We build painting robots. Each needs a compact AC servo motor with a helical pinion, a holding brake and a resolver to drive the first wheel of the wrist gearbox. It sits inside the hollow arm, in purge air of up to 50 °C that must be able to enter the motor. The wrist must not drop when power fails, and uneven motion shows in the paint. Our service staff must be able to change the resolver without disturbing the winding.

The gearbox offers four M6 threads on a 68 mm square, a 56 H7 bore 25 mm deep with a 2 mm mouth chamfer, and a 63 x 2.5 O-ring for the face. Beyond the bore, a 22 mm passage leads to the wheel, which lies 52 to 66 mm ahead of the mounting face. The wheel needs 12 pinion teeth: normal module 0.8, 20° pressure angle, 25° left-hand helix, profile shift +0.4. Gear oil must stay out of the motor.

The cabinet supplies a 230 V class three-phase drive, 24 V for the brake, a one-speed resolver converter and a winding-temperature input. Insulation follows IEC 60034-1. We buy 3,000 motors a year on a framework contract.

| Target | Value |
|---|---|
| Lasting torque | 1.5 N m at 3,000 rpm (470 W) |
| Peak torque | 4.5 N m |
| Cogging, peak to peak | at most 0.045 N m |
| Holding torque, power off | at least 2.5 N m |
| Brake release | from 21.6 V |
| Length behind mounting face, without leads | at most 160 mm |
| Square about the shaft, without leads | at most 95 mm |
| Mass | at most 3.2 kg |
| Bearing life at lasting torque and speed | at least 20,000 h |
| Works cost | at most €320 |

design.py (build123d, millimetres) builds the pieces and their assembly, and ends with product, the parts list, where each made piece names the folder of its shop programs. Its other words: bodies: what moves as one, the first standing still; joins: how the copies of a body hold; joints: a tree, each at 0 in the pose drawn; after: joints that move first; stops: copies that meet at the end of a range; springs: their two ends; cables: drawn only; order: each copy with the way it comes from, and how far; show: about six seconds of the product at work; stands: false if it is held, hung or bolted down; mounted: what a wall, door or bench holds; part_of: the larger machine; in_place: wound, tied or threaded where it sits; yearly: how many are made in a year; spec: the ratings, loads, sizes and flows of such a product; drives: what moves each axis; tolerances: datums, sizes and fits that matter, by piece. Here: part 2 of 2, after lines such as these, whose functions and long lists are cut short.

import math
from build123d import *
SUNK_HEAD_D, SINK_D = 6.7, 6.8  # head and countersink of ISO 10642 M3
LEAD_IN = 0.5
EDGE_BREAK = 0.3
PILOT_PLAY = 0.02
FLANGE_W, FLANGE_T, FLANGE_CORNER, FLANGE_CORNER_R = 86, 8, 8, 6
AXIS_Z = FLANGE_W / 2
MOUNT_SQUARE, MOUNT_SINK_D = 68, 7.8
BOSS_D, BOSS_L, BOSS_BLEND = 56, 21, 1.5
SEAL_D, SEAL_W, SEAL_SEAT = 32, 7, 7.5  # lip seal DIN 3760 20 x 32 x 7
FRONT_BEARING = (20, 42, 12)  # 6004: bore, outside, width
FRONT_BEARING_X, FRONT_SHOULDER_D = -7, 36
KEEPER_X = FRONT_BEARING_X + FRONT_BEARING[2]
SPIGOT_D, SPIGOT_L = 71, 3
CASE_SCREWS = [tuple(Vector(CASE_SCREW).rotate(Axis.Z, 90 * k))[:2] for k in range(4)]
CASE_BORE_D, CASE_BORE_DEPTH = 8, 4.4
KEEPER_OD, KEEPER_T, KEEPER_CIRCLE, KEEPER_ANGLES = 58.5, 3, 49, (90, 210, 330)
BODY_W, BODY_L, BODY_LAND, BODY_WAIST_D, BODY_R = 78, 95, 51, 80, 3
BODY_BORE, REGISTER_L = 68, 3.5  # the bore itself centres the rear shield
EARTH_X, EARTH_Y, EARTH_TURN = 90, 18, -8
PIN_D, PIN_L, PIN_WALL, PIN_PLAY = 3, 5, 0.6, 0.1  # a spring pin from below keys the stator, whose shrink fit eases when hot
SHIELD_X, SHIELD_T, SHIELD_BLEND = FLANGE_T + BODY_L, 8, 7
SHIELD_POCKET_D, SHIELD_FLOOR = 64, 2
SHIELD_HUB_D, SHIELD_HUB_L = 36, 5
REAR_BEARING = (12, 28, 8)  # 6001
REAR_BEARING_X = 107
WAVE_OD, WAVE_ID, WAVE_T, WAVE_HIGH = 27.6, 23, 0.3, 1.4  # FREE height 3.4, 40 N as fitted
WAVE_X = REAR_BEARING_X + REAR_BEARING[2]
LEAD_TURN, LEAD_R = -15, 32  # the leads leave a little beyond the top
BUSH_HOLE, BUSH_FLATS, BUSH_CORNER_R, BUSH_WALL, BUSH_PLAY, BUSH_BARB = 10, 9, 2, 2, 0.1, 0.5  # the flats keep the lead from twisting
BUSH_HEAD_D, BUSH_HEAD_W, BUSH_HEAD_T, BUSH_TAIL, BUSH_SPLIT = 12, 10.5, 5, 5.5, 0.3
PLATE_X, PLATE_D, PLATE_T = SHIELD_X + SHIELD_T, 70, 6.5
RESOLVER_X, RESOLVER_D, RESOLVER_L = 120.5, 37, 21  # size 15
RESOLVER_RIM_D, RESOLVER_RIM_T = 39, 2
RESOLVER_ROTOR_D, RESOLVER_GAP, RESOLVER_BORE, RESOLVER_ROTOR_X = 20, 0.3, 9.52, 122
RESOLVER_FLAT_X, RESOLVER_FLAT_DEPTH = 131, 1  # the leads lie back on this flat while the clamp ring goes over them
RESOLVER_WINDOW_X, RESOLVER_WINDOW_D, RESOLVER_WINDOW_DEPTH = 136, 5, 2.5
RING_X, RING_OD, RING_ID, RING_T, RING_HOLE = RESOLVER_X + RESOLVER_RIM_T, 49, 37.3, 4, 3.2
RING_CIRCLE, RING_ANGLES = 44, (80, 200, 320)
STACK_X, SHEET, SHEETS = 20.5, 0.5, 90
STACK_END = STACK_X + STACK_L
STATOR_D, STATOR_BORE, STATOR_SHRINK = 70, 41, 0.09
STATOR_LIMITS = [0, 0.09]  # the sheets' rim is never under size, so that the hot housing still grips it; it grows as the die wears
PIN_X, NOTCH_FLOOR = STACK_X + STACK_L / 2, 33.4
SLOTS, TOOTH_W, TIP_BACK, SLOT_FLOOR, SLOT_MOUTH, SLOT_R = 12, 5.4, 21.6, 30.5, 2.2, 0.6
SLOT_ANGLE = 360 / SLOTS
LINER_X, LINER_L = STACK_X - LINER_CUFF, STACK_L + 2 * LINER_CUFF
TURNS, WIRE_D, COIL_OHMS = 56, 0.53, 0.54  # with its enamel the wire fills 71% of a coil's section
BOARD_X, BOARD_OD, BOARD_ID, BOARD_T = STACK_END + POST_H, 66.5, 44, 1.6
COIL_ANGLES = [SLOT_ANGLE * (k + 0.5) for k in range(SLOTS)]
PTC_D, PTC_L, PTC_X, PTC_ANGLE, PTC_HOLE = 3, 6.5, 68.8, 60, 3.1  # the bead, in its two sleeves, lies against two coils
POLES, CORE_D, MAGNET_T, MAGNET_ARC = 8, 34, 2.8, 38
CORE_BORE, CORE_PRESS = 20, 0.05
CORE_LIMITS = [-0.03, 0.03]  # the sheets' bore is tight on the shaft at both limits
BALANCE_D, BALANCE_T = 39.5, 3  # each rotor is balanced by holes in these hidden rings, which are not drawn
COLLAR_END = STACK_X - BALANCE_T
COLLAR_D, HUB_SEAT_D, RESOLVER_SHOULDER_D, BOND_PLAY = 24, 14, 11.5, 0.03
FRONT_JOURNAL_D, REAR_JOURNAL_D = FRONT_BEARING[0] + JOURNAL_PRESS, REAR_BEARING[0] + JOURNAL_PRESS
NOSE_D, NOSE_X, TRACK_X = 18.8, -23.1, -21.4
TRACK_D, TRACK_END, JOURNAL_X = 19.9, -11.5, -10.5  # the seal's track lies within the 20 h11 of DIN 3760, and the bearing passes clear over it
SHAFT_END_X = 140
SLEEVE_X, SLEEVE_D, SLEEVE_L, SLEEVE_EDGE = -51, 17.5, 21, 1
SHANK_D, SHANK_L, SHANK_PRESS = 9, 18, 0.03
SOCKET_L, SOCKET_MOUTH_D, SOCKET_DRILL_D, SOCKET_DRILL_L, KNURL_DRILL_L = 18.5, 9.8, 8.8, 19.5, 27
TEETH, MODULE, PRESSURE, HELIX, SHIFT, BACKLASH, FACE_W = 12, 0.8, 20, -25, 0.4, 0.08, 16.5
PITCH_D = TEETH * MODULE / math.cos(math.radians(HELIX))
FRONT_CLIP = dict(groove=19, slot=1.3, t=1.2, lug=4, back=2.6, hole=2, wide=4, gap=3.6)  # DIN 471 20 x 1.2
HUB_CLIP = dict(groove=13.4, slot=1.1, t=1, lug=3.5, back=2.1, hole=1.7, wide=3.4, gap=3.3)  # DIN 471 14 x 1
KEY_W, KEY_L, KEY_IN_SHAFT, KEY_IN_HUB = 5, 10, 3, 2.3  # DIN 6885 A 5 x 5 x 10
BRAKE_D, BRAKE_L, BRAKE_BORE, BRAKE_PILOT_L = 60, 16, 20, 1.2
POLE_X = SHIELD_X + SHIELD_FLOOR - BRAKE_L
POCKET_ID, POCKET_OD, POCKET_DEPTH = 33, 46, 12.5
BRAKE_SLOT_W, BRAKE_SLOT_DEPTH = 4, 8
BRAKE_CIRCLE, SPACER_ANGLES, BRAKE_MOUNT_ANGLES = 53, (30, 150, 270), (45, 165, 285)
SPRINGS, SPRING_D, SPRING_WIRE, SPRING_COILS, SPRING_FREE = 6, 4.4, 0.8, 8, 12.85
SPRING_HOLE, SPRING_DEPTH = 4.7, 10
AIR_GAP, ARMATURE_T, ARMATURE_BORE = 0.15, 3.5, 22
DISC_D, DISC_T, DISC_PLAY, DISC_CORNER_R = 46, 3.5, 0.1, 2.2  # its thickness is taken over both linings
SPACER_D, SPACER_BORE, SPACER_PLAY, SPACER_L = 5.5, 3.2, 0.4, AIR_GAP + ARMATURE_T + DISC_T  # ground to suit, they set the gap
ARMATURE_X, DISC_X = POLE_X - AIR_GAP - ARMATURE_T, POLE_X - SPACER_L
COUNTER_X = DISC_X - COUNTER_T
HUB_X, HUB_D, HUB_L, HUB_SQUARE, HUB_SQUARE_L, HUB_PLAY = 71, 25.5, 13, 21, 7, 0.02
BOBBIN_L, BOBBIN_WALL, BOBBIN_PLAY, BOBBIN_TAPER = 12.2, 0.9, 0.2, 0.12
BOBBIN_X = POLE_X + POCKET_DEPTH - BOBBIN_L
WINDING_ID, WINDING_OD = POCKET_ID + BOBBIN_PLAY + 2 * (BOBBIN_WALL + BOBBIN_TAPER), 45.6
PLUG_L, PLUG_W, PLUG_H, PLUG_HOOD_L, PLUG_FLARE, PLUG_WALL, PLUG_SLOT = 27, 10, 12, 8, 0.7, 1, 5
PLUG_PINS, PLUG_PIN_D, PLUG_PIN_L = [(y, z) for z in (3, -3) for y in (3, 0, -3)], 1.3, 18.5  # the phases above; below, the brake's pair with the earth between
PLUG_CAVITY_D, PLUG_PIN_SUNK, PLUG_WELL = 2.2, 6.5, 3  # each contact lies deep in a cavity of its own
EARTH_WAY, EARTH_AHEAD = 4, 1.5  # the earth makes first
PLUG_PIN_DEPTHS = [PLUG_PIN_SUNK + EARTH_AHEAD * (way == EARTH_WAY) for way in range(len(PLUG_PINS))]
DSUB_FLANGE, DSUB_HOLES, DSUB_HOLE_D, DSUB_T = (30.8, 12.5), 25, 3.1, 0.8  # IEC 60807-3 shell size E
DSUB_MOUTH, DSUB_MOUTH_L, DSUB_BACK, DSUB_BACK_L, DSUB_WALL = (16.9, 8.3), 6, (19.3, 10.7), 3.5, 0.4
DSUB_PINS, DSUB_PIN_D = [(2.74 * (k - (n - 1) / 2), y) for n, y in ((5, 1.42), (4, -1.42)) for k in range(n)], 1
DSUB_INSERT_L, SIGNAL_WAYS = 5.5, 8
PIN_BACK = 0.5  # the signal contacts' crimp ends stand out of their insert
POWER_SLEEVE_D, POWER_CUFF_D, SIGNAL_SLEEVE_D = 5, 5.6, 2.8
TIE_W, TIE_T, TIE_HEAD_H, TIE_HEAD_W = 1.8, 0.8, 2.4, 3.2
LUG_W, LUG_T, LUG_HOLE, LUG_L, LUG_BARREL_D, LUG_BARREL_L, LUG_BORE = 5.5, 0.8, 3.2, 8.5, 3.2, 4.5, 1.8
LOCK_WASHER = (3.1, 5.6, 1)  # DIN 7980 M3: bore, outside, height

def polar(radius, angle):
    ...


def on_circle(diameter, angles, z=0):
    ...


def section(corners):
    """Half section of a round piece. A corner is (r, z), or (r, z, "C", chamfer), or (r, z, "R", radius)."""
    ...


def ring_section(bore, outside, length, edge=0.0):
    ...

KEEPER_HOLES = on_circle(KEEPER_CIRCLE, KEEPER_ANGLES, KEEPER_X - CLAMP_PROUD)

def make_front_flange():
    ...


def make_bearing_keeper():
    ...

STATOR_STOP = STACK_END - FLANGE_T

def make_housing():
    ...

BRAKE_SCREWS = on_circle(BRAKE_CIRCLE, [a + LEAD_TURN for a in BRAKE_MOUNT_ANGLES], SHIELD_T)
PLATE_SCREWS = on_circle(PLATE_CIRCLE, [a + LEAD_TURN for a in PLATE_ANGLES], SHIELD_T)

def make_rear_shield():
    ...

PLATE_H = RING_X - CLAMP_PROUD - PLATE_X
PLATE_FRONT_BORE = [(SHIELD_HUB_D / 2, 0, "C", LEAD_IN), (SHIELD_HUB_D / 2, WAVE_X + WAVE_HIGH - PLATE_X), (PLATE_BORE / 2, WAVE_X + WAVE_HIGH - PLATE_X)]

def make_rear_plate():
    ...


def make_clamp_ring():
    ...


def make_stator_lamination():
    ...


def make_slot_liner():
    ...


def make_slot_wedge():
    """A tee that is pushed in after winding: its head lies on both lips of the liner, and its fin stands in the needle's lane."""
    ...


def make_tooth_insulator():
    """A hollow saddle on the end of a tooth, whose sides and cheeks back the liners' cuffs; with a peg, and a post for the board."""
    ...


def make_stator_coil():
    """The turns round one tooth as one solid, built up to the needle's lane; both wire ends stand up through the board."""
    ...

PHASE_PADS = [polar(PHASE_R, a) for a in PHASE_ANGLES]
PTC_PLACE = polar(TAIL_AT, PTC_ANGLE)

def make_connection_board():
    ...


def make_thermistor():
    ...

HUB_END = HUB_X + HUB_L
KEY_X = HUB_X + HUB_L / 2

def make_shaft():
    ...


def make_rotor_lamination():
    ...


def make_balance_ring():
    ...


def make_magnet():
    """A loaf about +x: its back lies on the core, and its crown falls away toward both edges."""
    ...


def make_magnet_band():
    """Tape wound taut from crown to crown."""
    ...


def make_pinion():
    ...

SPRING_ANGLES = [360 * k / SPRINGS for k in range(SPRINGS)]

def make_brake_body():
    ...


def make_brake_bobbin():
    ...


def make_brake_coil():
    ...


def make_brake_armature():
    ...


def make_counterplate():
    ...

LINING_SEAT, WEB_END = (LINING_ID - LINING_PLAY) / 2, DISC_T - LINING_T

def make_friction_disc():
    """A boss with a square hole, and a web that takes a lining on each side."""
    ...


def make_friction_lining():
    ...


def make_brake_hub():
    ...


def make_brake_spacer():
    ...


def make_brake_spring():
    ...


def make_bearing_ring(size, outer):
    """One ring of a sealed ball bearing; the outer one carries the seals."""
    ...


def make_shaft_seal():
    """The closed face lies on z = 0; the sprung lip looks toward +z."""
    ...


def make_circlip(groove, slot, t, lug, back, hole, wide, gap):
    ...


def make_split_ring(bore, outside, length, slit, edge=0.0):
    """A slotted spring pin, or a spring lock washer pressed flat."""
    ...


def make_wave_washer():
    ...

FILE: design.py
def make_key():
    with BuildPart() as key:
        with BuildSketch():
            SlotOverall(KEY_L, KEY_W)
        extrude(amount=KEY_W)
        chamfer(key.edges().group_by(Axis.Z)[0] + key.edges().group_by(Axis.Z)[-1], EDGE_BREAK)
    return key.part


def make_screw(kind, size, length):
    """The head bears on z = 0 and the shank points to -z; a countersunk head ends at z = 0."""
    r, head_d, head_h = size / 2, *{"cap": (1.5 * size + 1, size), "button": (5.7, 1.65), "pan": (5.6, 2.4), "sunk": (SUNK_HEAD_D, 0)}[kind]
    heads = {"cap": [(r, 0), (head_d / 2, 0), (head_d / 2, head_h, "C", size / 10)],
             "button": [(r, 0), (head_d / 2, 0), (head_d / 2, head_h, "R", 1.4)],
             "pan": [(r, 0), (head_d / 2, 0), (head_d / 2, head_h, "R", 1.2)],
             "sunk": [(r, r - head_d / 2), (head_d / 2, 0)]}
    with BuildPart() as screw:
        revolve(section([(0, -length), (r, -length, "C", 0.12 * size), *heads[kind], (0, head_h)]), Axis.Z)
        with BuildSketch(Plane.XY.offset(head_h)):
            if kind == "pan":
                Rectangle(size, 0.7)
                Rectangle(0.7, size)
            else:
                RegularPolygon((size / 2 + 1 if kind == "cap" else 2) / 2, 6, major_radius=False)
        extrude(amount=-(0.55 * size if kind == "cap" else 1.2), mode=Mode.SUBTRACT)
    return screw.part


def make_resolver_stator():
    bore = RESOLVER_ROTOR_D / 2 + RESOLVER_GAP
    with BuildPart() as stator:
        case = [(RESOLVER_RIM_D / 2, 0, "C", LEAD_IN), (RESOLVER_RIM_D / 2, RESOLVER_RIM_T), (RESOLVER_D / 2, RESOLVER_RIM_T), (RESOLVER_D / 2, RESOLVER_L, "C", EDGE_BREAK)]
        back = [(RESOLVER_D / 2 - 2, RESOLVER_L), (RESOLVER_D / 2 - 2, RESOLVER_L - 1), (bore, RESOLVER_L - 1)]
        revolve(section([(bore, 0), *case, *back]), Axis.Z)
        with Locations((0, RESOLVER_D / 2 - RESOLVER_FLAT_DEPTH, RESOLVER_FLAT_X - RESOLVER_X)):
            Box(RESOLVER_D, RESOLVER_D, RESOLVER_L, align=(Align.CENTER, Align.MIN, Align.MIN), mode=Mode.SUBTRACT)
        with Locations(Location((0, RESOLVER_D / 2, RESOLVER_WINDOW_X - RESOLVER_X), (-90, 0, 0))):
            Hole(RESOLVER_WINDOW_D / 2, RESOLVER_WINDOW_DEPTH)
    return stator.part


def make_resolver_rotor():
    with BuildPart() as rotor:
        revolve(section(ring_section(RESOLVER_BORE, RESOLVER_ROTOR_D, SHAFT_END_X - RESOLVER_ROTOR_X - LEAD_IN, 0.2)), Axis.Z)
    return rotor.part


def make_strain_relief_bush():
    """Two hinged halves that pinch the lead and snap into the wall from outside; the head bears on z = 0. Their ridges are not drawn"""
    bore, neck, under = POWER_SLEEVE_D / 2, BUSH_HOLE / 2 - BUSH_PLAY, -BUSH_WALL - BUSH_PLAY
    with BuildPart() as bush:
        revolve(section([(bore, 0), (neck, 0), (neck, under), (BUSH_HOLE / 2 + BUSH_BARB, under), (neck - BUSH_BARB, -BUSH_TAIL), (bore, -BUSH_TAIL)]), Axis.Z)
        Box(2 * BUSH_HOLE, BUSH_FLATS - 2 * BUSH_PLAY, 2 * BUSH_TAIL, mode=Mode.INTERSECT)
        with BuildSketch():
            Circle(BUSH_HEAD_D / 2)
            Rectangle(2 * BUSH_HEAD_D, BUSH_HEAD_W, mode=Mode.INTERSECT)
            Circle(bore, mode=Mode.SUBTRACT)
        extrude(amount=BUSH_HEAD_T)
        fillet(bush.faces().sort_by(Axis.Z)[-1].edges(), 0.8)
        Box(2 * BUSH_HOLE, BUSH_SPLIT, BUSH_TAIL, align=(Align.CENTER, Align.CENTER, Align.MAX), mode=Mode.SUBTRACT)
        Box(BUSH_HEAD_D, BUSH_SPLIT, BUSH_HEAD_T, align=(Align.MAX, Align.CENTER, Align.MIN), mode=Mode.SUBTRACT)
    return bush.part


def make_earth_lug():
    with BuildPart() as lug:
        with BuildSketch():
            Circle(LUG_W / 2)
            Rectangle(LUG_L - LUG_BARREL_L + 1, LUG_BARREL_D - 0.6, align=(Align.MIN, Align.CENTER))
            Circle(LUG_HOLE / 2, mode=Mode.SUBTRACT)
        extrude(amount=LUG_T)
        with Locations(Location((LUG_L - LUG_BARREL_L / 2, 0, LUG_BARREL_D / 2 + 0.1), (0, 90, 0))):
            Cylinder(LUG_BARREL_D / 2, LUG_BARREL_L)
            Cylinder(LUG_BORE / 2, LUG_BARREL_L, mode=Mode.SUBTRACT)
    return lug.part


def make_cable_tie():
    with BuildPart() as tie:
        revolve(Pos(0, 0, -TIE_W / 2) * section(ring_section(POWER_SLEEVE_D, POWER_SLEEVE_D + 2 * TIE_T, TIE_W)), Axis.Z)
        with BuildSketch():
            with Locations((POWER_SLEEVE_D / 2 + 0.1, 0)):
                RectangleRounded(TIE_HEAD_H, TIE_HEAD_W, 0.5, align=(Align.MIN, Align.CENTER))
        extrude(amount=TIE_HEAD_W / 2, both=True)
    return tie.part


def make_power_plug():
    """Six ways in two rows; the wires enter at x = 0 and the slotted hood looks toward -x."""
    rear = (Align.MAX, Align.CENTER, Align.CENTER)
    with BuildPart() as plug:
        Box(PLUG_L, PLUG_W, PLUG_H, align=rear)
        with Locations((PLUG_HOOD_L - PLUG_L, 0, 0)):
            Box(PLUG_HOOD_L, PLUG_W + PLUG_FLARE, PLUG_H + 2 * PLUG_FLARE, align=rear)
        chamfer(plug.edges().filter_by(Axis.Y).group_by(Axis.X)[0], PLUG_FLARE)
        with Locations((0, 0, -PLUG_H / 2)):
            Box(1.5, PLUG_W + PLUG_FLARE, 2 * PLUG_FLARE, align=rear)
        with Locations((PLUG_HOOD_L + 1 - PLUG_L, 0, 0)):
            Box(PLUG_HOOD_L + 1, PLUG_W - PLUG_WALL, PLUG_H - PLUG_WALL, align=rear, mode=Mode.SUBTRACT)
            Box(PLUG_HOOD_L + 1, 2 * PLUG_W, PLUG_SLOT, align=rear, mode=Mode.SUBTRACT)
        with Locations((-PLUG_HOOD_L, -PLUG_W / 2, 0)):
            Wedge(6, PLUG_WALL, 3, 0, 0, 3, 3, rotation=(180, 0, 0), align=(Align.CENTER, Align.MIN, Align.CENTER))
        with BuildSketch(Plane.YZ):
            with Locations(*PLUG_PINS):
                Circle(PLUG_PIN_D / 2)
        extrude(amount=-PLUG_L, mode=Mode.SUBTRACT)
        for x, depth in ((0, PLUG_PIN_SUNK), (PLUG_HOOD_L + 1 + PLUG_WELL - PLUG_L, PLUG_WELL)):
            with BuildSketch(Plane.YZ.offset(x)):
                with Locations(*PLUG_PINS):
                    Circle(PLUG_CAVITY_D / 2)
            extrude(amount=-depth, mode=Mode.SUBTRACT)
    return plug.part


def make_contact(diameter, length):
    with BuildPart() as contact:
        revolve(section([(0, 0), (diameter / 2, 0), (diameter / 2, length, "R", 0.4 * diameter), (0, length)]), Axis.Z)
    return contact.part


def dee(size, grow=0.0):
    with BuildSketch() as sketch:
        Trapezoid(size[0] + 1 + 2 * grow, size[1] + 2 * grow, 80, rotation=180)
        fillet(sketch.vertices(), 2.5 + grow)
    return sketch.sketch


def make_signal_plug_shell():
    with BuildPart() as shell:
        with BuildSketch():
            RectangleRounded(*DSUB_FLANGE, 1)
            with GridLocations(DSUB_HOLES, 0, 2, 1):
                Circle(DSUB_HOLE_D / 2, mode=Mode.SUBTRACT)
        extrude(amount=DSUB_T)
        extrude(dee(DSUB_MOUTH, DSUB_WALL), amount=DSUB_T + DSUB_MOUTH_L)
        extrude(dee(DSUB_BACK), amount=-DSUB_BACK_L)
        extrude(dee(DSUB_MOUTH), amount=2 * DSUB_MOUTH_L, both=True, mode=Mode.SUBTRACT)
    return shell.part


def make_signal_plug_insert():
    """It ends at the flange, and leaves the whole mouth to the IEC 60807-3 socket."""
    with BuildPart() as insert:
        extrude(dee(DSUB_MOUTH), amount=-DSUB_INSERT_L)
        extrude(dee(DSUB_MOUTH), amount=DSUB_T)
        with Locations(*DSUB_PINS):
            Hole(DSUB_PIN_D / 2)
    return insert.part


# ================================================================ places
def at(x, turn=0.0):
    """A piece on the shaft's axis, its origin at x."""
    return Plane((x, 0, AXIS_Z), x_dir=(0, 1, 0), z_dir=(1, 0, 0)).location * Rot(0, 0, turn)


def spot(place, *point):
    return (place * Pos(*point)).position


FORWARD = Rot(180, 0, 0)
LUG_PLACE = Pos(EARTH_X, EARTH_Y, AXIS_Z + BODY_W / 2) * Rot(0, 0, EARTH_TURN)
POWER_PLUG_PLACE = Pos(127.5, -51.5, 7.9) * Rot(0, 0, 6) * Rot(-14, 0, 0)
SIGNAL_PLUG_PLACE = Pos(66, 25, 96) * Rot(-12, -72, -72)
TIE_PLACE = Plane((171.5, -22.5, 56.5), x_dir=(1, 0, 0.21), z_dir=(0.19, -0.45, -0.88)).location * Rot(0, 0, 20)

if __name__ == "__main__":
    stator_lamination, rotor_lamination = make_stator_lamination(), make_rotor_lamination()
    liner, wedge, insulator, coil, magnet = make_slot_liner(), make_slot_wedge(), make_tooth_insulator(), make_stator_coil(), make_magnet()
    balance_ring, spacer, spring, lining = make_balance_ring(), make_brake_spacer(), make_brake_spring(), make_friction_lining()
    front_screw, rear_screw = make_screw("cap", 4, 12), make_screw("cap", 4, 16)
    m3x10, m3x12 = make_screw("cap", 3, 10), make_screw("cap", 3, 12)
    button_screw, sunk_screw = make_screw("button", 3, 16), make_screw("sunk", 3, 12)
    power_contact, signal_contact = make_contact(PLUG_PIN_D, PLUG_PIN_L), make_contact(DSUB_PIN_D, DSUB_INSERT_L + DSUB_MOUTH_L + PIN_BACK)
    tooth_angles = [a + LEAD_TURN for a in COIL_ANGLES]
    assembly = Compound(children=[
        at(FLANGE_T) * make_housing(),  # Housing-1
        at(0) * make_front_flange(),  # Front flange-1
        at(SHIELD_X) * make_rear_shield(),  # Rear shield-1
        at(PLATE_X, LEAD_TURN) * make_rear_plate(),  # Rear plate-1
        at(RING_X, LEAD_TURN) * make_clamp_ring(),  # Clamp ring-1
        at(KEEPER_X) * make_bearing_keeper(),  # Bearing keeper-1
        *[at(STACK_X + k * SHEET, tooth_angles[0]) * stator_lamination for k in range(SHEETS)],  # Stator lamination
        *[at(LINER_X, a + SLOT_ANGLE / 2) * liner for a in tooth_angles],  # Slot liner
        *[at(LINER_X, a + SLOT_ANGLE / 2) * wedge for a in tooth_angles],  # Slot wedge
        *[at(x, a) * way * insulator for x, way in ((STACK_END, Pos()), (STACK_X, FORWARD)) for a in tooth_angles],  # Tooth insulator
        *[at(STACK_X, a) * coil for a in tooth_angles],  # Stator coil
        at(BOARD_X, LEAD_TURN) * make_connection_board(),  # Connection board-1
        at(PTC_X, LEAD_TURN) * Pos(PTC_PLACE) * make_thermistor(),  # Thermistor-1
        Pos(PIN_X, 0, AXIS_Z - NOTCH_FLOOR - PIN_PLAY - PIN_L) * make_split_ring(PIN_D - 2 * PIN_WALL, PIN_D, PIN_L, EDGE_BREAK, EDGE_BREAK),  # Stator pin-1
        at(0) * make_shaft(),  # Shaft-1
        *[at(STACK_X + k * SHEET) * rotor_lamination for k in range(SHEETS)],  # Rotor lamination
        *[at(STACK_X, 360 * k / POLES) * magnet for k in range(POLES)],  # Magnet
        *[at(x) * balance_ring for x in (COLLAR_END, STACK_END)],  # Balance ring
        at(STACK_X) * make_magnet_band(),  # Magnet band-1
        at(SLEEVE_X - FACE_W) * make_pinion(),  # Pinion-1
        at(FRONT_BEARING_X) * make_bearing_ring(FRONT_BEARING, True),  # Front bearing outer ring-1
        at(FRONT_BEARING_X) * make_bearing_ring(FRONT_BEARING, False),  # Front bearing inner ring-1
        at(REAR_BEARING_X) * make_bearing_ring(REAR_BEARING, True),  # Rear bearing outer ring-1
        at(REAR_BEARING_X) * make_bearing_ring(REAR_BEARING, False),  # Rear bearing inner ring-1
        at(FRONT_BEARING_X - FRONT_CLIP["t"]) * make_circlip(**FRONT_CLIP),  # Bearing circlip-1
        at(SEAL_SEAT - BOSS_L) * FORWARD * make_shaft_seal(),  # Shaft seal-1
        at(WAVE_X) * make_wave_washer(),  # Wave washer-1
        at(POLE_X, LEAD_TURN) * make_brake_body(),  # Brake body-1
        at(BOBBIN_X, LEAD_TURN) * make_brake_bobbin(),  # Brake bobbin-1
        at(BOBBIN_X + BOBBIN_WALL + BOBBIN_TAPER) * make_brake_coil(),  # Brake coil-1
        *[at(POLE_X - AIR_GAP, LEAD_TURN) * Pos(p) * spring for p in on_circle(BRAKE_CIRCLE, SPRING_ANGLES)],  # Brake spring
        *[at(DISC_X, LEAD_TURN) * Pos(p) * spacer for p in on_circle(BRAKE_CIRCLE, SPACER_ANGLES)],  # Brake spacer
        at(ARMATURE_X, LEAD_TURN) * make_brake_armature(),  # Brake armature-1
        at(DISC_X) * make_friction_disc(),  # Friction disc-1
        *[at(DISC_X + x) * lining for x in (0, WEB_END)],  # Friction lining
        at(COUNTER_X, LEAD_TURN) * make_counterplate(),  # Counterplate-1
        at(HUB_X) * make_brake_hub(),  # Brake hub-1
        Pos(KEY_X, 0, AXIS_Z + HUB_SEAT_D / 2 - KEY_IN_SHAFT) * make_key(),  # Key-1
        at(HUB_END) * make_circlip(**HUB_CLIP),  # Hub circlip-1
        at(RESOLVER_X, LEAD_TURN) * make_resolver_stator(),  # Resolver stator-1
        at(RESOLVER_ROTOR_X) * make_resolver_rotor(),  # Resolver rotor-1
        at(PLATE_X, LEAD_TURN) * Pos(0, LEAD_R) * make_strain_relief_bush(),  # Strain relief bush-1
        *[at(CASE_BORE_DEPTH) * Pos(p) * FORWARD * front_screw for p in CASE_SCREWS],  # Flange screw
        *[at(PLATE_X) * Pos(p) * rear_screw for p in CASE_SCREWS],  # Shield screw
        *[at(KEEPER_X + KEEPER_T) * Pos(p[:2]) * m3x10 for p in KEEPER_HOLES],  # Keeper screw
        *[at(COUNTER_X, LEAD_TURN) * Pos(p) * FORWARD * button_screw for p in on_circle(BRAKE_CIRCLE, SPACER_ANGLES)],  # Counterplate screw
        *[at(PLATE_X - (SINK_D - SUNK_HEAD_D) / 2) * Pos(p[:2]) * sunk_screw for p in BRAKE_SCREWS],  # Brake screw
        *[at(PLATE_X + PLATE_T) * Pos(p[:2]) * m3x12 for p in PLATE_SCREWS],  # Plate screw
        *[at(RING_X + RING_T, LEAD_TURN) * Pos(p) * m3x10 for p in on_circle(RING_CIRCLE, RING_ANGLES)],  # Ring screw
        LUG_PLACE * make_earth_lug(),  # Earth lug-1
        LUG_PLACE * Pos(0, 0, LUG_T) * make_split_ring(*LOCK_WASHER, EDGE_BREAK),  # Earth lock washer-1
        LUG_PLACE * Pos(0, 0, LUG_T + LOCK_WASHER[2]) * make_screw("pan", 3, 6),  # Earth screw-1
        TIE_PLACE * make_cable_tie(),  # Cable tie-1
        POWER_PLUG_PLACE * make_power_plug(),  # Power plug-1
        *[POWER_PLUG_PLACE * Pos(-depth, *p) * Rot(0, -90, 0) * power_contact for p, depth in zip(PLUG_PINS, PLUG_PIN_DEPTHS)],  # Power contact
        SIGNAL_PLUG_PLACE * make_signal_plug_shell(),  # Signal plug shell-1
        SIGNAL_PLUG_PLACE * make_signal_plug_insert(),  # Signal plug insert-1
        *[SIGNAL_PLUG_PLACE * Pos(*p, -DSUB_INSERT_L - PIN_BACK) * signal_contact for p in DSUB_PINS[:SIGNAL_WAYS]],  # Signal contact
    ])


# ================================================================ leads
def lead(diameter, finish, points):
    """A cable through points; a point may bring its direction, else it follows its neighbours."""
    places = [Vector(p[0] if isinstance(p, list) else p) for p in points]
    through = []
    for k, (p, here) in enumerate(zip(points, places)):
        before, after = here - places[max(k - 1, 0)], places[min(k + 1, len(places) - 1)] - here
        way = Vector(p[1]) if isinstance(p, list) else before * (after.length**2 or 1) + after * (before.length**2 or 1)
        through.append(["frame", [round(v, 2) for v in here], [round(v, 3) for v in way.normalized()]])
    return {"d": diameter, "finish": finish, "through": through}


def inside(sleeve, side, up, twist=0):
    """The way of one wire through a sleeve, off its middle by side and up; the bundle turns by twist from its fourth point on."""
    points, across = [], Vector(0, 1, 0)
    for k, (_, place, way) in enumerate(sleeve["through"]):
        way, off = Vector(way), Vector(side, up).rotate(Axis.Z, twist * max(k - 3, 0) / max(len(sleeve["through"]) - 4, 1))
        across = (across - way * across.dot(way)).normalized()
        points.append([Vector(place) + across * off.X + way.cross(across) * off.Y, way])
    return points


def by_leads(x, side, radius):
    """A point in the motor, beside the line on which the leads leave it."""
    return spot(at(x, LEAD_TURN), side, radius, 0)


ALONG = (1, 0, 0)
PHASE_D, EARTH_D, BRAKE_LEAD_D, PTC_LEAD_D, SIGNAL_D = 1.6, 1.7, 1.2, 0.9, 0.6
GUTTER_R = (BRAKE_D + BODY_BORE) / 4  # the stator's leads lie side by side between the brake and the bore
SLEEVE_TWIST = -20
POWER_SLEEVE = lead(POWER_SLEEVE_D, "black rubber", [
    *[[by_leads(x, 0, LEAD_R), ALONG] for x in (PLATE_X - BUSH_TAIL, PLATE_X + BUSH_HEAD_T - 1)], [(125.5, 6, 77), (0.8, -0.36, 0.48)], (135.5, -1, 83), (150.5, -4.5, 82.5), (162.5, -9.5, 76), (169, -17, 66),
    [TIE_PLACE.position, Plane(TIE_PLACE).z_dir], (171.5, -32, 39), (168, -38, 24.5), (164.5, -41, 17.5)])
POWER_CUFF = {"d": POWER_CUFF_D, "finish": "#38383c rubber", "through": POWER_SLEEVE["through"][-3:]}
SIGNAL_SLEEVE = lead(SIGNAL_SLEEVE_D, "#d8d8c8 plastic", [(125, 11.5, 78.5), (111.5, 14, 86.3), (98.5, 20, 91), (86.5, 26, 94.5)])


def to_power_plug(way, side, up):
    """Through the black sleeve, then fanned out to one way of the plug."""
    back, (y, z) = Plane(POWER_PLUG_PLACE).x_dir, PLUG_PINS[way]
    return [*inside(POWER_SLEEVE, side, up, SLEEVE_TWIST), (152 - z / 4, -46.5 + y / 1.6, 8 + z / 2.5), *[[spot(POWER_PLUG_PLACE, x, y, z), -back] for x in (0, -PLUG_PIN_DEPTHS[way])]]


def in_gutter(x, side, out=0.0):
    return [by_leads(x, side, math.sqrt((GUTTER_R + out) ** 2 - side**2)), ALONG]


def phase_lead(phase, finish, side, up, way):
    pad, lane = PHASE_PADS[phase], (4.6, -2.4, -4.6)[phase]
    start = [[by_leads(BOARD_X + BOARD_T, *pad), ALONG], in_gutter(POLE_X - 4, lane, -0.6), in_gutter(POLE_X + 4, lane, -0.6)]
    return lead(PHASE_D, finish, start + to_power_plug(way, side, up))


def brake_lead(side, way):
    x, outward = POLE_X + BRAKE_SLOT_DEPTH / 2, by_leads(0, 0, 1) - by_leads(0, 0, 0)
    start = [[by_leads(x, side, WINDING_OD / 2), outward], [by_leads(x, side, GUTTER_R - 4), outward], in_gutter(x + 5, side, 1)]
    return lead(BRAKE_LEAD_D, "#e8d070 plastic", start + to_power_plug(way, 2.2 * side, 0.9))


def earth_lead(way):
    start = [[spot(LUG_PLACE, LUG_L - 1, 0, LUG_BARREL_D / 2 + 0.1), Plane(LUG_PLACE).x_dir], (103, 14.3, 84), (111, 8.5, 84), (121, 3.4, 84.5)]
    return lead(EARTH_D, "#b8b820 plastic", start + to_power_plug(way, 0, 1.5)[3:])


def signal_wire(diameter, finish, start, way):
    side, up = polar(0.9, 360 * way / SIGNAL_WAYS)
    end = [spot(SIGNAL_PLUG_PLACE, *DSUB_PINS[way], -DSUB_INSERT_L - PIN_BACK), Plane(SIGNAL_PLUG_PLACE).z_dir]
    return lead(diameter, finish, start + inside(SIGNAL_SLEEVE, side, up) + [(79, 26.5 + side, 93.8 - up), end])


def from_resolver(k):
    along, side = 0.7 * (k % 3 - 1), 0.7 * (k // 3 - 0.5)
    place = at(RESOLVER_WINDOW_X + along, LEAD_TURN)
    return [[spot(place, side, RESOLVER_D / 2 - RESOLVER_WINDOW_DEPTH, 0), spot(place, 0, 1, 0) - spot(place, 0, 0, 0)], (135.5 + along, 6 + side, 66.5), (132 + along, 9 + side, 73 + along)]


def from_thermistor(side):
    x, y = PTC_PLACE
    start = [[by_leads(PTC_X + PTC_L, x + side, y), by_leads(1, 0, 1) - by_leads(0, 0, 0)], by_leads(COUNTER_X - 2, x + side - 1, y + 4), in_gutter(DISC_X, x - 3 + side, 0.5), in_gutter(POLE_X + 4, 3 + side, 1.2)]
    return [*start, *inside(POWER_SLEEVE, side, 1.8)[:2], (121, 10 + side, 76.2), (127.5, 12 + side, 75.4)]


def copies(name, count):
    return [f"{name}-{k + 1}" for k in range(count)]


def put(names, way, travel):
    return {"put": [names] if isinstance(names, str) else names, "from": list(way), "travel": travel}


def made(folder, material, finish):
    return {"folder": folder, "material": material, "finish": finish}


def fit(diameter, z, size, **more):
    """A toleranced round face about the piece's axis."""
    return {"at": [diameter / 2, 0, z], "size": size, **more}


def level(radius, z, place=0.05):
    """A toleranced flat face, square to the piece's axis."""
    return {"at": [radius, 0, z], "place": place}


def drawing(face, register, *features):
    """A piece's tolerances, taken from the face that it seats on and the round face that centres it."""
    return {"general": "ISO 2768-mK", "datums": [[face[0], 0, face[1]], register["at"]], "features": [register, *features]}


def bought(name, material, finish, grams, **more):
    return {"bought": name, "material": material, "finish": finish, "grams": grams, **more}


FRONT, REAR, ABOVE, BELOW = (-1, 0, 0), (1, 0, 0), (0, 0, 1), (0, 0, -1)
STATOR_SHEETS, ROTOR_SHEETS = copies("Stator lamination", SHEETS), copies("Rotor lamination", SHEETS)
LINERS, WEDGES, INSULATORS, COILS = copies("Slot liner", SLOTS), copies("Slot wedge", SLOTS), copies("Tooth insulator", 2 * SLOTS), copies("Stator coil", SLOTS)
MAGNETS, BALANCE_RINGS, LININGS = copies("Magnet", POLES), copies("Balance ring", 2), copies("Friction lining", 2)
POWER_PLUG, SIGNAL_PLUG = ["Power plug-1", *copies("Power contact", 6)], ["Signal plug shell-1", "Signal plug insert-1", *copies("Signal contact", SIGNAL_WAYS)]
RATED_TORQUE, PEAK_TORQUE, RPM = 1.5, 4.5, 3000
TOOTH_WAY = Vector(0, 0, -1).rotate(Axis.X, PRESSURE).rotate(Axis.Y, -HELIX)  # round, apart and along the shaft
TOOTH_FORCE = round(2000 * PEAK_TORQUE / PITCH_D / -TOOTH_WAY.Z, -1)
RESOLVER = "brushless resolver size 15, one speed, 7 V 10 kHz, bore 9.52"
POWER_PLUG_NAME, SIGNAL_PLUG_NAME = "keyed 6-way power plug, 3 mm pitch, crimp pins in closed cavities, earth first, 600 V 8.5 A", "D-sub plug, 9 ways, crimp pins"

product = {
    "name": "Robot-axis AC servo motor with helical pinion, brake and resolver",
    "yearly": 3000,
    "part_of": "painting robot's wrist gearbox",
    "stands": False,
    "mounted": ["Front flange-1"],
    "pieces": {
        "Front flange": made("front_flange", "aluminium A380", "aluminium"),
        "Housing": made("housing", "aluminium 6063-T6", "aluminium"),
        "Rear shield": made("rear_shield", "aluminium A380", "aluminium"),
        "Rear plate": made("rear_plate", "aluminium 6061-T6", "#1c1c1c anodised"),
        "Clamp ring": made("clamp_ring", "free-cutting steel 11SMnPb30", "nickel"),
        "Bearing keeper": made("bearing_keeper", "structural steel S355", "zinc steel"),
        "Stator lamination": made("stator_lamination", "electrical steel M400-50A", "steel"),
        "Slot liner": made("slot_liner", "PET", "white plastic"),
        "Slot wedge": made("slot_wedge", "PET", "white plastic"),
        "Tooth insulator": made("tooth_insulator", "PBT-GF30 V0", "#d8c890 plastic"),
        "Connection board": made("connection_board", "FR4", "green"),
        "Shaft": made("shaft", "alloy steel 42CrMo4", "bright steel"),
        "Rotor lamination": made("rotor_lamination", "electrical steel M400-50A", "steel"),
        "Balance ring": made("balance_ring", "aluminium 6061-T6", "aluminium"),
        "Pinion": made("pinion", "case-hardening steel 18CrNiMo7-6", "steel"),
        "Brake body": made("brake_body", "mild steel S235", "zinc steel"),
        "Brake bobbin": made("brake_bobbin", "PBT-GF30 V0", "#d8c890 plastic"),
        "Brake armature": made("brake_armature", "mild steel S235", "nickel"),
        "Counterplate": made("counterplate", "mild steel S235", "nickel"),
        "Friction disc": made("friction_disc", "aluminium 6061-T6", "aluminium"),
        "Brake hub": made("brake_hub", "steel C45", "blackened steel"),
        "Brake spacer": made("brake_spacer", "stainless steel 303", "stainless steel"),
        "Brake spring": made("brake_spring", "spring steel", "steel"),

        # Of coils and band only wire and tape are bought: the maker winds them in place, and each is drawn as one solid
        "Stator coil": bought(f"enamelled copper wire {WIRE_D} mm, grade 2, class F, {TURNS} turns, {COIL_OHMS} ohm", "copper", "copper", 14),
        "Brake coil": bought("enamelled copper wire 0.224 mm, class F, 820 turns, 45 ohm, 24 V 12.8 W", "copper", "copper", 37),
        "Friction lining": bought("brake lining ring 38 x 46 x 1, resin-bonded, asbestos-free, friction value 0.4", "friction lining", "#5a4028 plastic", 1),
        "Thermistor": bought("PTC thermistor bead 130 C, DIN 44081, bead and leads with reinforced insulation, tested at 4 kV", "epoxy", "blue plastic", 0.2),
        "Magnet": bought("loaf magnet NdFeB N38SH, R17 x 2.8 x 45, crown R10, 38 degrees, nickel-plated", "neodymium", "nickel", 10),
        "Magnet band": bought("glass-fibre banding tape with epoxy, 0.2 mm", "glass fibre", "#c8c090 plastic", 2),
        "Front bearing outer ring": bought("BEARING 6004 2RS C3", "steel", "steel", 48),
        "Front bearing inner ring": bought("BEARING 6004 2RS C3", "steel", "steel", 21),
        "Rear bearing outer ring": bought("BEARING 6001 2RS C3", "steel", "steel", 16),
        "Rear bearing inner ring": bought("BEARING 6001 2RS C3", "steel", "steel", 6),
        "Bearing circlip": bought("shaft circlip DIN 471 20 x 1.2, groove 19 x 1.3", "spring steel", "blackened spring steel", 1.3),
        "Hub circlip": bought("shaft circlip DIN 471 14 x 1, groove 13.4 x 1.1", "spring steel", "blackened spring steel", 0.6),
        "Shaft seal": bought("rotary shaft seal 20 x 32 x 7, type A, FKM", "rubber FKM", "#5c3424 rubber", 7),
        "Wave washer": bought("wave spring washer for bearing 6001, 27.6 x 23 x 0.3, 40 N", "spring steel", "bright steel", 0.4, flexible=True),
        "Stator pin": bought("slotted spring pin ISO 8752 3 x 5", "spring steel", "blackened spring steel", 0.17),
        "Key": bought("parallel key DIN6885 A 5 x 5 x 10, steel C45", "steel C45", "bright steel", 1.7),
        "Resolver stator": bought(RESOLVER, "steel", "#a4a4a0 paint", 50),
        "Resolver rotor": bought(RESOLVER, "steel", "steel", 20),
        "Strain relief bush": bought("short strain relief bushing, hole 10 x 9, round cord 5, holds 80 N, heat-stabilised PA66, 125 C", "pa66", "black plastic", 0.7),
        # Every screw but the earth screw goes in with medium thread lock; those of keeper and ring clamp across a gap, at 0.6 N m.
        "Flange screw": {"bought": "ISO4762 M4x12", "finish": "blackened steel"},
        "Shield screw": {"bought": "ISO4762 M4x16", "finish": "blackened steel"},
        "Keeper screw": {"bought": "ISO4762 M3x10", "finish": "blackened steel"},
        "Counterplate screw": {"bought": "ISO7380 M3x16", "finish": "blackened steel"},
        "Brake screw": {"bought": "ISO10642 M3x12", "finish": "blackened steel"},
        "Plate screw": {"bought": "ISO4762 M3x12", "finish": "blackened steel"},
        "Ring screw": {"bought": "ISO4762 M3x10", "finish": "blackened steel"},
        "Earth screw": {"bought": "ISO7045 M3x6", "finish": "zinc steel"},
        "Earth lock washer": bought("spring lock washer M3, DIN 7980, square section, 3.1 x 5.6 x 1", "spring steel", "zinc steel", 0.13),
        "Earth lug": bought("bare ring terminal 1.25 mm2, M3", "copper, tinned", "tin", 0.35),
        "Cable tie": bought("cable tie 1.8 x 71, heat-stabilised nylon, 36 N", "pa66", "black plastic", 0.07),
        "Power plug": bought(POWER_PLUG_NAME, "PA6 V0", "black plastic", 2.5),
        "Power contact": bought(POWER_PLUG_NAME, "brass", "brass", 0.2),
        "Signal plug shell": bought(SIGNAL_PLUG_NAME, "steel", "nickel", 3.5),
        "Signal plug insert": bought(SIGNAL_PLUG_NAME, "PBT-GF30 V0", "black plastic", 1.5),
        "Signal contact": bought(SIGNAL_PLUG_NAME, "brass", "gold", 0.1),
    },
    "bodies": {
        "frame": ["Housing-1"],
        "rotor": ["Shaft-1", *ROTOR_SHEETS, *BALANCE_RINGS, *MAGNETS, "Magnet band-1", "Pinion-1", "Front bearing inner ring-1", "Rear bearing inner ring-1",
                  "Bearing circlip-1", "Key-1", "Brake hub-1", "Hub circlip-1", "Friction disc-1", *LININGS, "Resolver rotor-1"],  # the disc also floats along its hub
        "armature": ["Brake armature-1"],
    },
    "joins": [
        *[[a, b, "glue"] for sheets in (STATOR_SHEETS, ROTOR_SHEETS) for a, b in zip(sheets, sheets[1:])],  # the sheets' bonding varnish, baked in the stack
        *[[sheet, "Housing-1", "press"] for sheet in STATOR_SHEETS],  # the wound stack is shrunk in as one, with the housing at 180 C
        *[[sheet, "Shaft-1", "press"] for sheet in ROTOR_SHEETS + BALANCE_RINGS],
        *[[saddle, STATOR_SHEETS[-1 if k < SLOTS else 0], "glue"] for k, saddle in enumerate(INSULATORS)],  # the impregnating varnish
        *[[COILS[k % SLOTS], saddle, "glue"] for k, saddle in enumerate(INSULATORS)],
        *[[liner, other, "glue"] for others in (COILS, WEDGES) for liner, other in zip(LINERS, others)],
        *[[coil, "Connection board-1", "solder"] for coil in COILS],
        ["Thermistor-1", "Connection board-1", "glue"],
        *[[magnet, other, "glue"] for magnet in MAGNETS for other in (*BALANCE_RINGS, "Magnet band-1")],
        ["Pinion-1", "Shaft-1", "press"], ["Stator pin-1", "Housing-1", "press"],
        ["Front bearing inner ring-1", "Shaft-1", "press"], ["Rear bearing inner ring-1", "Shaft-1", "press"],
        ["Shaft seal-1", "Front flange-1", "press"], ["Strain relief bush-1", "Rear shield-1", "snap"],
        ["Bearing circlip-1", "Shaft-1", "snap"], ["Hub circlip-1", "Shaft-1", "snap"],
        ["Resolver rotor-1", "Shaft-1", "glue"],  # a medium-strength retaining compound, which a puller breaks
        *[[lining, "Friction disc-1", "glue"] for lining in LININGS],  # bonded hot, then ground to thickness as one
        ["Brake coil-1", "Brake bobbin-1", "linked"], ["Brake bobbin-1", "Brake body-1", "glue"],
    ],
    "joints": [
        {"name": "brake", "type": "slide", "on": "frame", "moves": "armature", "at": [ARMATURE_X, 0, AXIS_Z], "axis": [1, 0, 0], "range": [0, AIR_GAP]},
        {"name": "shaft", "type": "hinge", "on": "frame", "moves": "rotor", "at": [0, 0, AXIS_Z], "axis": [1, 0, 0], "after": {"brake": AIR_GAP}},
    ],
    "stops": [{"joint": "brake", "at": 0, "between": ["Brake armature-1", LININGS[1]]}, {"joint": "brake", "at": AIR_GAP, "between": ["Brake armature-1", "Brake body-1"]}],
    "springs": [{"copy": copy, "from": ["armature", list(spot(at(POLE_X - AIR_GAP, LEAD_TURN), *p))], "to": ["frame", list(spot(at(POLE_X + SPRING_DEPTH, LEAD_TURN), *p))]}
                for copy, p in zip(copies("Brake spring", SPRINGS), on_circle(BRAKE_CIRCLE, SPRING_ANGLES))],
    "drives": [{"joint": "shaft", "by": ["Stator coil-1", "Magnet-1"], "rated": RATED_TORQUE, "peak": PEAK_TORQUE, "speed": 6 * RPM, "brake": True}],
    # Supplies, all from the robot's cabinet, which holds their fuses and current limits, and whose stop circuit cuts the drive and drops the brake:
    #   motor       three-phase PWM from a 325 V link, 2.5 A rated, 7.5 A peak (0.65 N m/A warm): power plug 1, 2 and 3, red, white and black 0.75 mm2, board, 4 coils a phase, star
    #   brake       24 V DC, 0.53 A, switched output with its suppressor: power plug 4 and 6, two yellow 0.3 mm2 rated 600 V, brake coil
    #   earth       power plug 5, green-yellow 0.75 mm2, lug on the housing
    #   resolver    7 V at 10 kHz, 0.05 A, from the measuring board: signal plug 1 and 2; cosine back on 3 and 4, sine on 5 and 6
    #   thermistor  2.5 V, 2 mA, from the drive's PTC input: signal plug 7 and 8, two double-insulated PTFE leads
    "cables": [
        POWER_SLEEVE, POWER_CUFF, SIGNAL_SLEEVE,  # these three are hollow sleeves round the wires that follow
        phase_lead(0, "#c04858 plastic", 1.4, -0.5, 0), phase_lead(1, "white plastic", 0, -1.3, 1), phase_lead(2, "black plastic", -1.4, -0.5, 2),
        brake_lead(0.62, 5), brake_lead(-0.62, 3), earth_lead(EARTH_WAY),
        *[signal_wire(SIGNAL_D, f"{colour} plastic", from_resolver(k), k) for k, colour in enumerate(("#d06060", "#e8d890", "red", "black", "yellow", "blue"))],
        *[signal_wire(PTC_LEAD_D, "white plastic", from_thermistor(side), way) for side, way in ((0.46, 6), (-0.46, 7))],
    ],
    "order": [
        {"group": "stator", "steps": [
            {"put": STATOR_SHEETS[:1]}, *[put(sheet, REAR, 5) for sheet in STATOR_SHEETS[1:]],
            put(LINERS, REAR, 55), put(INSULATORS[:SLOTS], REAR, 10), put(INSULATORS[SLOTS:], FRONT, 10),
            {"put": COILS, "in_place": "wound"}, put(WEDGES, REAR, 65), put("Connection board-1", REAR, 10), put("Thermistor-1", REAR, 15)]},
        {"group": "rotor stack", "steps": [{"put": ROTOR_SHEETS[:1]}, *[put(sheet, REAR, 5) for sheet in ROTOR_SHEETS[1:]]]},
        # The pinion is pressed into the bare shaft, which stands on its collar, and is checked between centres.
        {"group": "rotor", "steps": [
            {"put": ["Shaft-1"]}, put("Pinion-1", FRONT, 30), put(BALANCE_RINGS[0], REAR, 125), put("@rotor stack", REAR, 125),
            put(MAGNETS, REAR, 125), put(BALANCE_RINGS[1], REAR, 80), {"put": ["Magnet band-1"], "in_place": "wound"}, put("Key-1", ABOVE, 25)]},
        {"group": "drive end", "steps": [
            {"put": ["Front flange-1"]}, put(["Front bearing outer ring-1", "Front bearing inner ring-1"], REAR, 25),
            put("Bearing keeper-1", REAR, 15), put(copies("Keeper screw", 3), REAR, 20)]},
        {"group": "wound housing", "steps": [{"put": ["Housing-1"]}, put("@stator", FRONT, 75), put("Stator pin-1", BELOW, 10)]},
        {"group": "brake coil", "steps": [{"put": ["Brake bobbin-1"]}, {"put": ["Brake coil-1"], "in_place": "wound"}]},
        {"group": "lined disc", "steps": [{"put": ["Friction disc-1"]}, put(LININGS[0], FRONT, 10), put(LININGS[1], REAR, 10)]},
        {"group": "brake", "steps": [
            {"put": ["Brake body-1"]}, put("@brake coil", FRONT, 15), put(copies("Brake spring", SPRINGS), FRONT, 15),
            put("Brake armature-1", FRONT, 10), put(copies("Brake spacer", 3), FRONT, 15), put("@lined disc", FRONT, 10),
            put("Counterplate-1", FRONT, 10), put(copies("Counterplate screw", 3), FRONT, 20)]},
        {"group": "rear end", "steps": [{"put": ["Rear shield-1"]}, put("@brake", FRONT, 15), put(copies("Brake screw", 3), REAR, 20)]},
        # The motor is built up on its rotor, and the nest holds the shaft itself, so that no pressing force crosses a bearing's balls.
        # With the shaft on the shoulder of its hub seat, a tube through the seal's bore presses the front bearing on by its inner ring.
        {"put": ["@rotor"]}, put("@drive end", FRONT, 90),
        put("Bearing circlip-1", FRONT, 65), put("Shaft seal-1", FRONT, 60),  # circlip and seal go on over a fitting sleeve
        put("@wound housing", REAR, 140), put(copies("Flange screw", 4), FRONT, 20),
        put("Brake hub-1", REAR, 75), put("Hub circlip-1", REAR, 60),
        # The bare leads run free through the shield's empty hole and are drawn taut as it goes on, with the brake held open by 24 V.
        # Then they are sleeved, and the bush grips them from outside; the plugs are crimped on last.
        put("@rear end", REAR, 65), put(copies("Shield screw", 4), REAR, 20), put("Strain relief bush-1", REAR, 15),
        # For the rear bearing the shaft stands on its sleeve's end face, on a hollow anvil round the pinion, with the case hanging free.
        put(["Rear bearing outer ring-1", "Rear bearing inner ring-1"], REAR, 40), put("Wave washer-1", REAR, 30),
        put("Rear plate-1", REAR, 35), put(copies("Plate screw", 3), REAR, 20),
        put(["Resolver stator-1", "Resolver rotor-1"], REAR, 25), put("Clamp ring-1", REAR, 25), put(copies("Ring screw", 3), REAR, 30),
        put("Earth lug-1", ABOVE, 10), put("Earth lock washer-1", ABOVE, 10), put("Earth screw-1", ABOVE, 15),
        put(POWER_PLUG, (0, -1, 0), 20), put(SIGNAL_PLUG, ABOVE, 20), {"put": ["Cable tie-1"], "in_place": "tied"},
    ],
    "tolerances": {
        "Shaft": drawing((COLLAR_D / 2 - 1, KEEPER_X), fit(FRONT_JOURNAL_D, 0, "js5", ra=0.4),
                         fit(REAR_JOURNAL_D, REAR_BEARING_X + REAR_BEARING[2] / 2, "js5", position=0.015, ra=0.4), fit(SHANK_D, SLEEVE_X + SOCKET_L / 2, "H6", position=0.015, ra=0.8),
                         fit(TRACK_D, (TRACK_X + TRACK_END) / 2, "h7", position=0.02, ra=0.4), fit(CORE_BORE + CORE_PRESS, PIN_X, "js6", position=0.02),
                         fit(HUB_SEAT_D - HUB_PLAY, KEY_X, "h6"), fit(RESOLVER_BORE - BOND_PLAY, SHAFT_END_X - 5, "h6", position=0.015),
                         level(HUB_SEAT_D / 2 + 1, HUB_X), level(REAR_JOURNAL_D / 2 + 0.5, REAR_BEARING_X)),
        "Pinion": drawing((0.95 * PITCH_D / 2, 0), fit(SHANK_D + SHANK_PRESS, FACE_W + SHANK_L / 2, "js5", ra=0.4)),
        "Front flange": drawing((FLANGE_W / 2 - 3, FLANGE_T), fit(SPIGOT_D - PILOT_PLAY, FLANGE_T + 1, "h6"),
                                fit(FRONT_BEARING[1], 0, "H6", position=0.02, ra=0.8), fit(BOSS_D, -BOSS_L / 2, "h7", position=0.03), fit(SEAL_D, SEAL_SEAT / 2 - BOSS_L, "H8", position=0.05),
                                level(FRONT_SHOULDER_D / 2 + 1, FRONT_BEARING_X)),
        "Housing": drawing((BODY_W / 2 - 1, 0), fit(STATOR_D, STATOR_STOP / 2, "JS6"),
                           fit(SPIGOT_D, REGISTER_L / 2, "H6", position=0.03), fit(BODY_BORE, BODY_L - REGISTER_L / 2, "H6", position=0.03), level(BODY_W / 2 - 1, BODY_L)),
        "Rear shield": drawing((BODY_W / 2 - 2, 0), fit(BODY_BORE - PILOT_PLAY, -1, "h6"),
                               fit(REAR_BEARING[1], SHIELD_T, "H6", position=0.02, ra=0.8), fit(SHIELD_HUB_D - PILOT_PLAY, SHIELD_T + 2, "h6", position=0.04),
                               level(SHIELD_HUB_D / 2, SHIELD_FLOOR), level(BODY_W / 2 - 2, SHIELD_T)),
        "Rear plate": drawing((RING_OD / 2, 0), fit(SHIELD_HUB_D, 2, "H6"),
                              fit(RESOLVER_RIM_D + PILOT_PLAY, PLATE_H - 1, "H6", position=0.02), level(WAVE_OD / 2, PLATE_FRONT_BORE[-1][1]), level(WAVE_OD / 2, RESOLVER_X - PLATE_X)),
        "Stator lamination": {"features": [fit(STATOR_D + STATOR_SHRINK, SHEET / 2, STATOR_LIMITS)]},
        "Rotor lamination": {"features": [fit(CORE_BORE, SHEET / 2, CORE_LIMITS)]},
        "Balance ring": {"features": [fit(CORE_BORE, BALANCE_T / 2, "H7")]},
        "Brake body": drawing((POCKET_ID / 2, BRAKE_L), fit(REAR_BEARING[1] - PILOT_PLAY, BRAKE_L + BRAKE_PILOT_L / 2, "h8"), level(POCKET_ID / 2 - 2, 0)),
        "Brake hub": drawing((HUB_SEAT_D / 2 + 2, 0), fit(HUB_SEAT_D, HUB_L / 2, "H7"), level(HUB_SEAT_D / 2 + 2, HUB_L)),
        "Brake spacer": {"datums": [[SPACER_D / 2 - 0.5, 0, SPACER_L]], "features": [level(SPACER_D / 2 - 0.5, 0, 0.01)]},
        "Brake armature": {"datums": [[DISC_D / 2, 0, 0]], "features": [level(DISC_D / 2, ARMATURE_T, 0.01)]},
    },
    "show": [{"move": {"brake": AIR_GAP}, "seconds": 0.4}, {"move": {"shaft": 720}, "seconds": 2.6}, {"move": {"shaft": 0}, "seconds": 2.6}, {"move": {"brake": 0}, "seconds": 0.4}],
    "spec": {"grams": 2500, "volts": 230, "watts": 470, "rpm": RPM, "mates": [["Front flange-1", f"holes {MOUNT_SQUARE}"]],
             "loads": [{"joint": "shaft", "newton_metres": PEAK_TORQUE}, {"on": "Pinion-1", "newtons": TOOTH_FORCE, "way": [round(v, 3) for v in TOOTH_WAY], "at": [SLEEVE_X - FACE_W / 2, 0, AXIS_Z]}]},
}
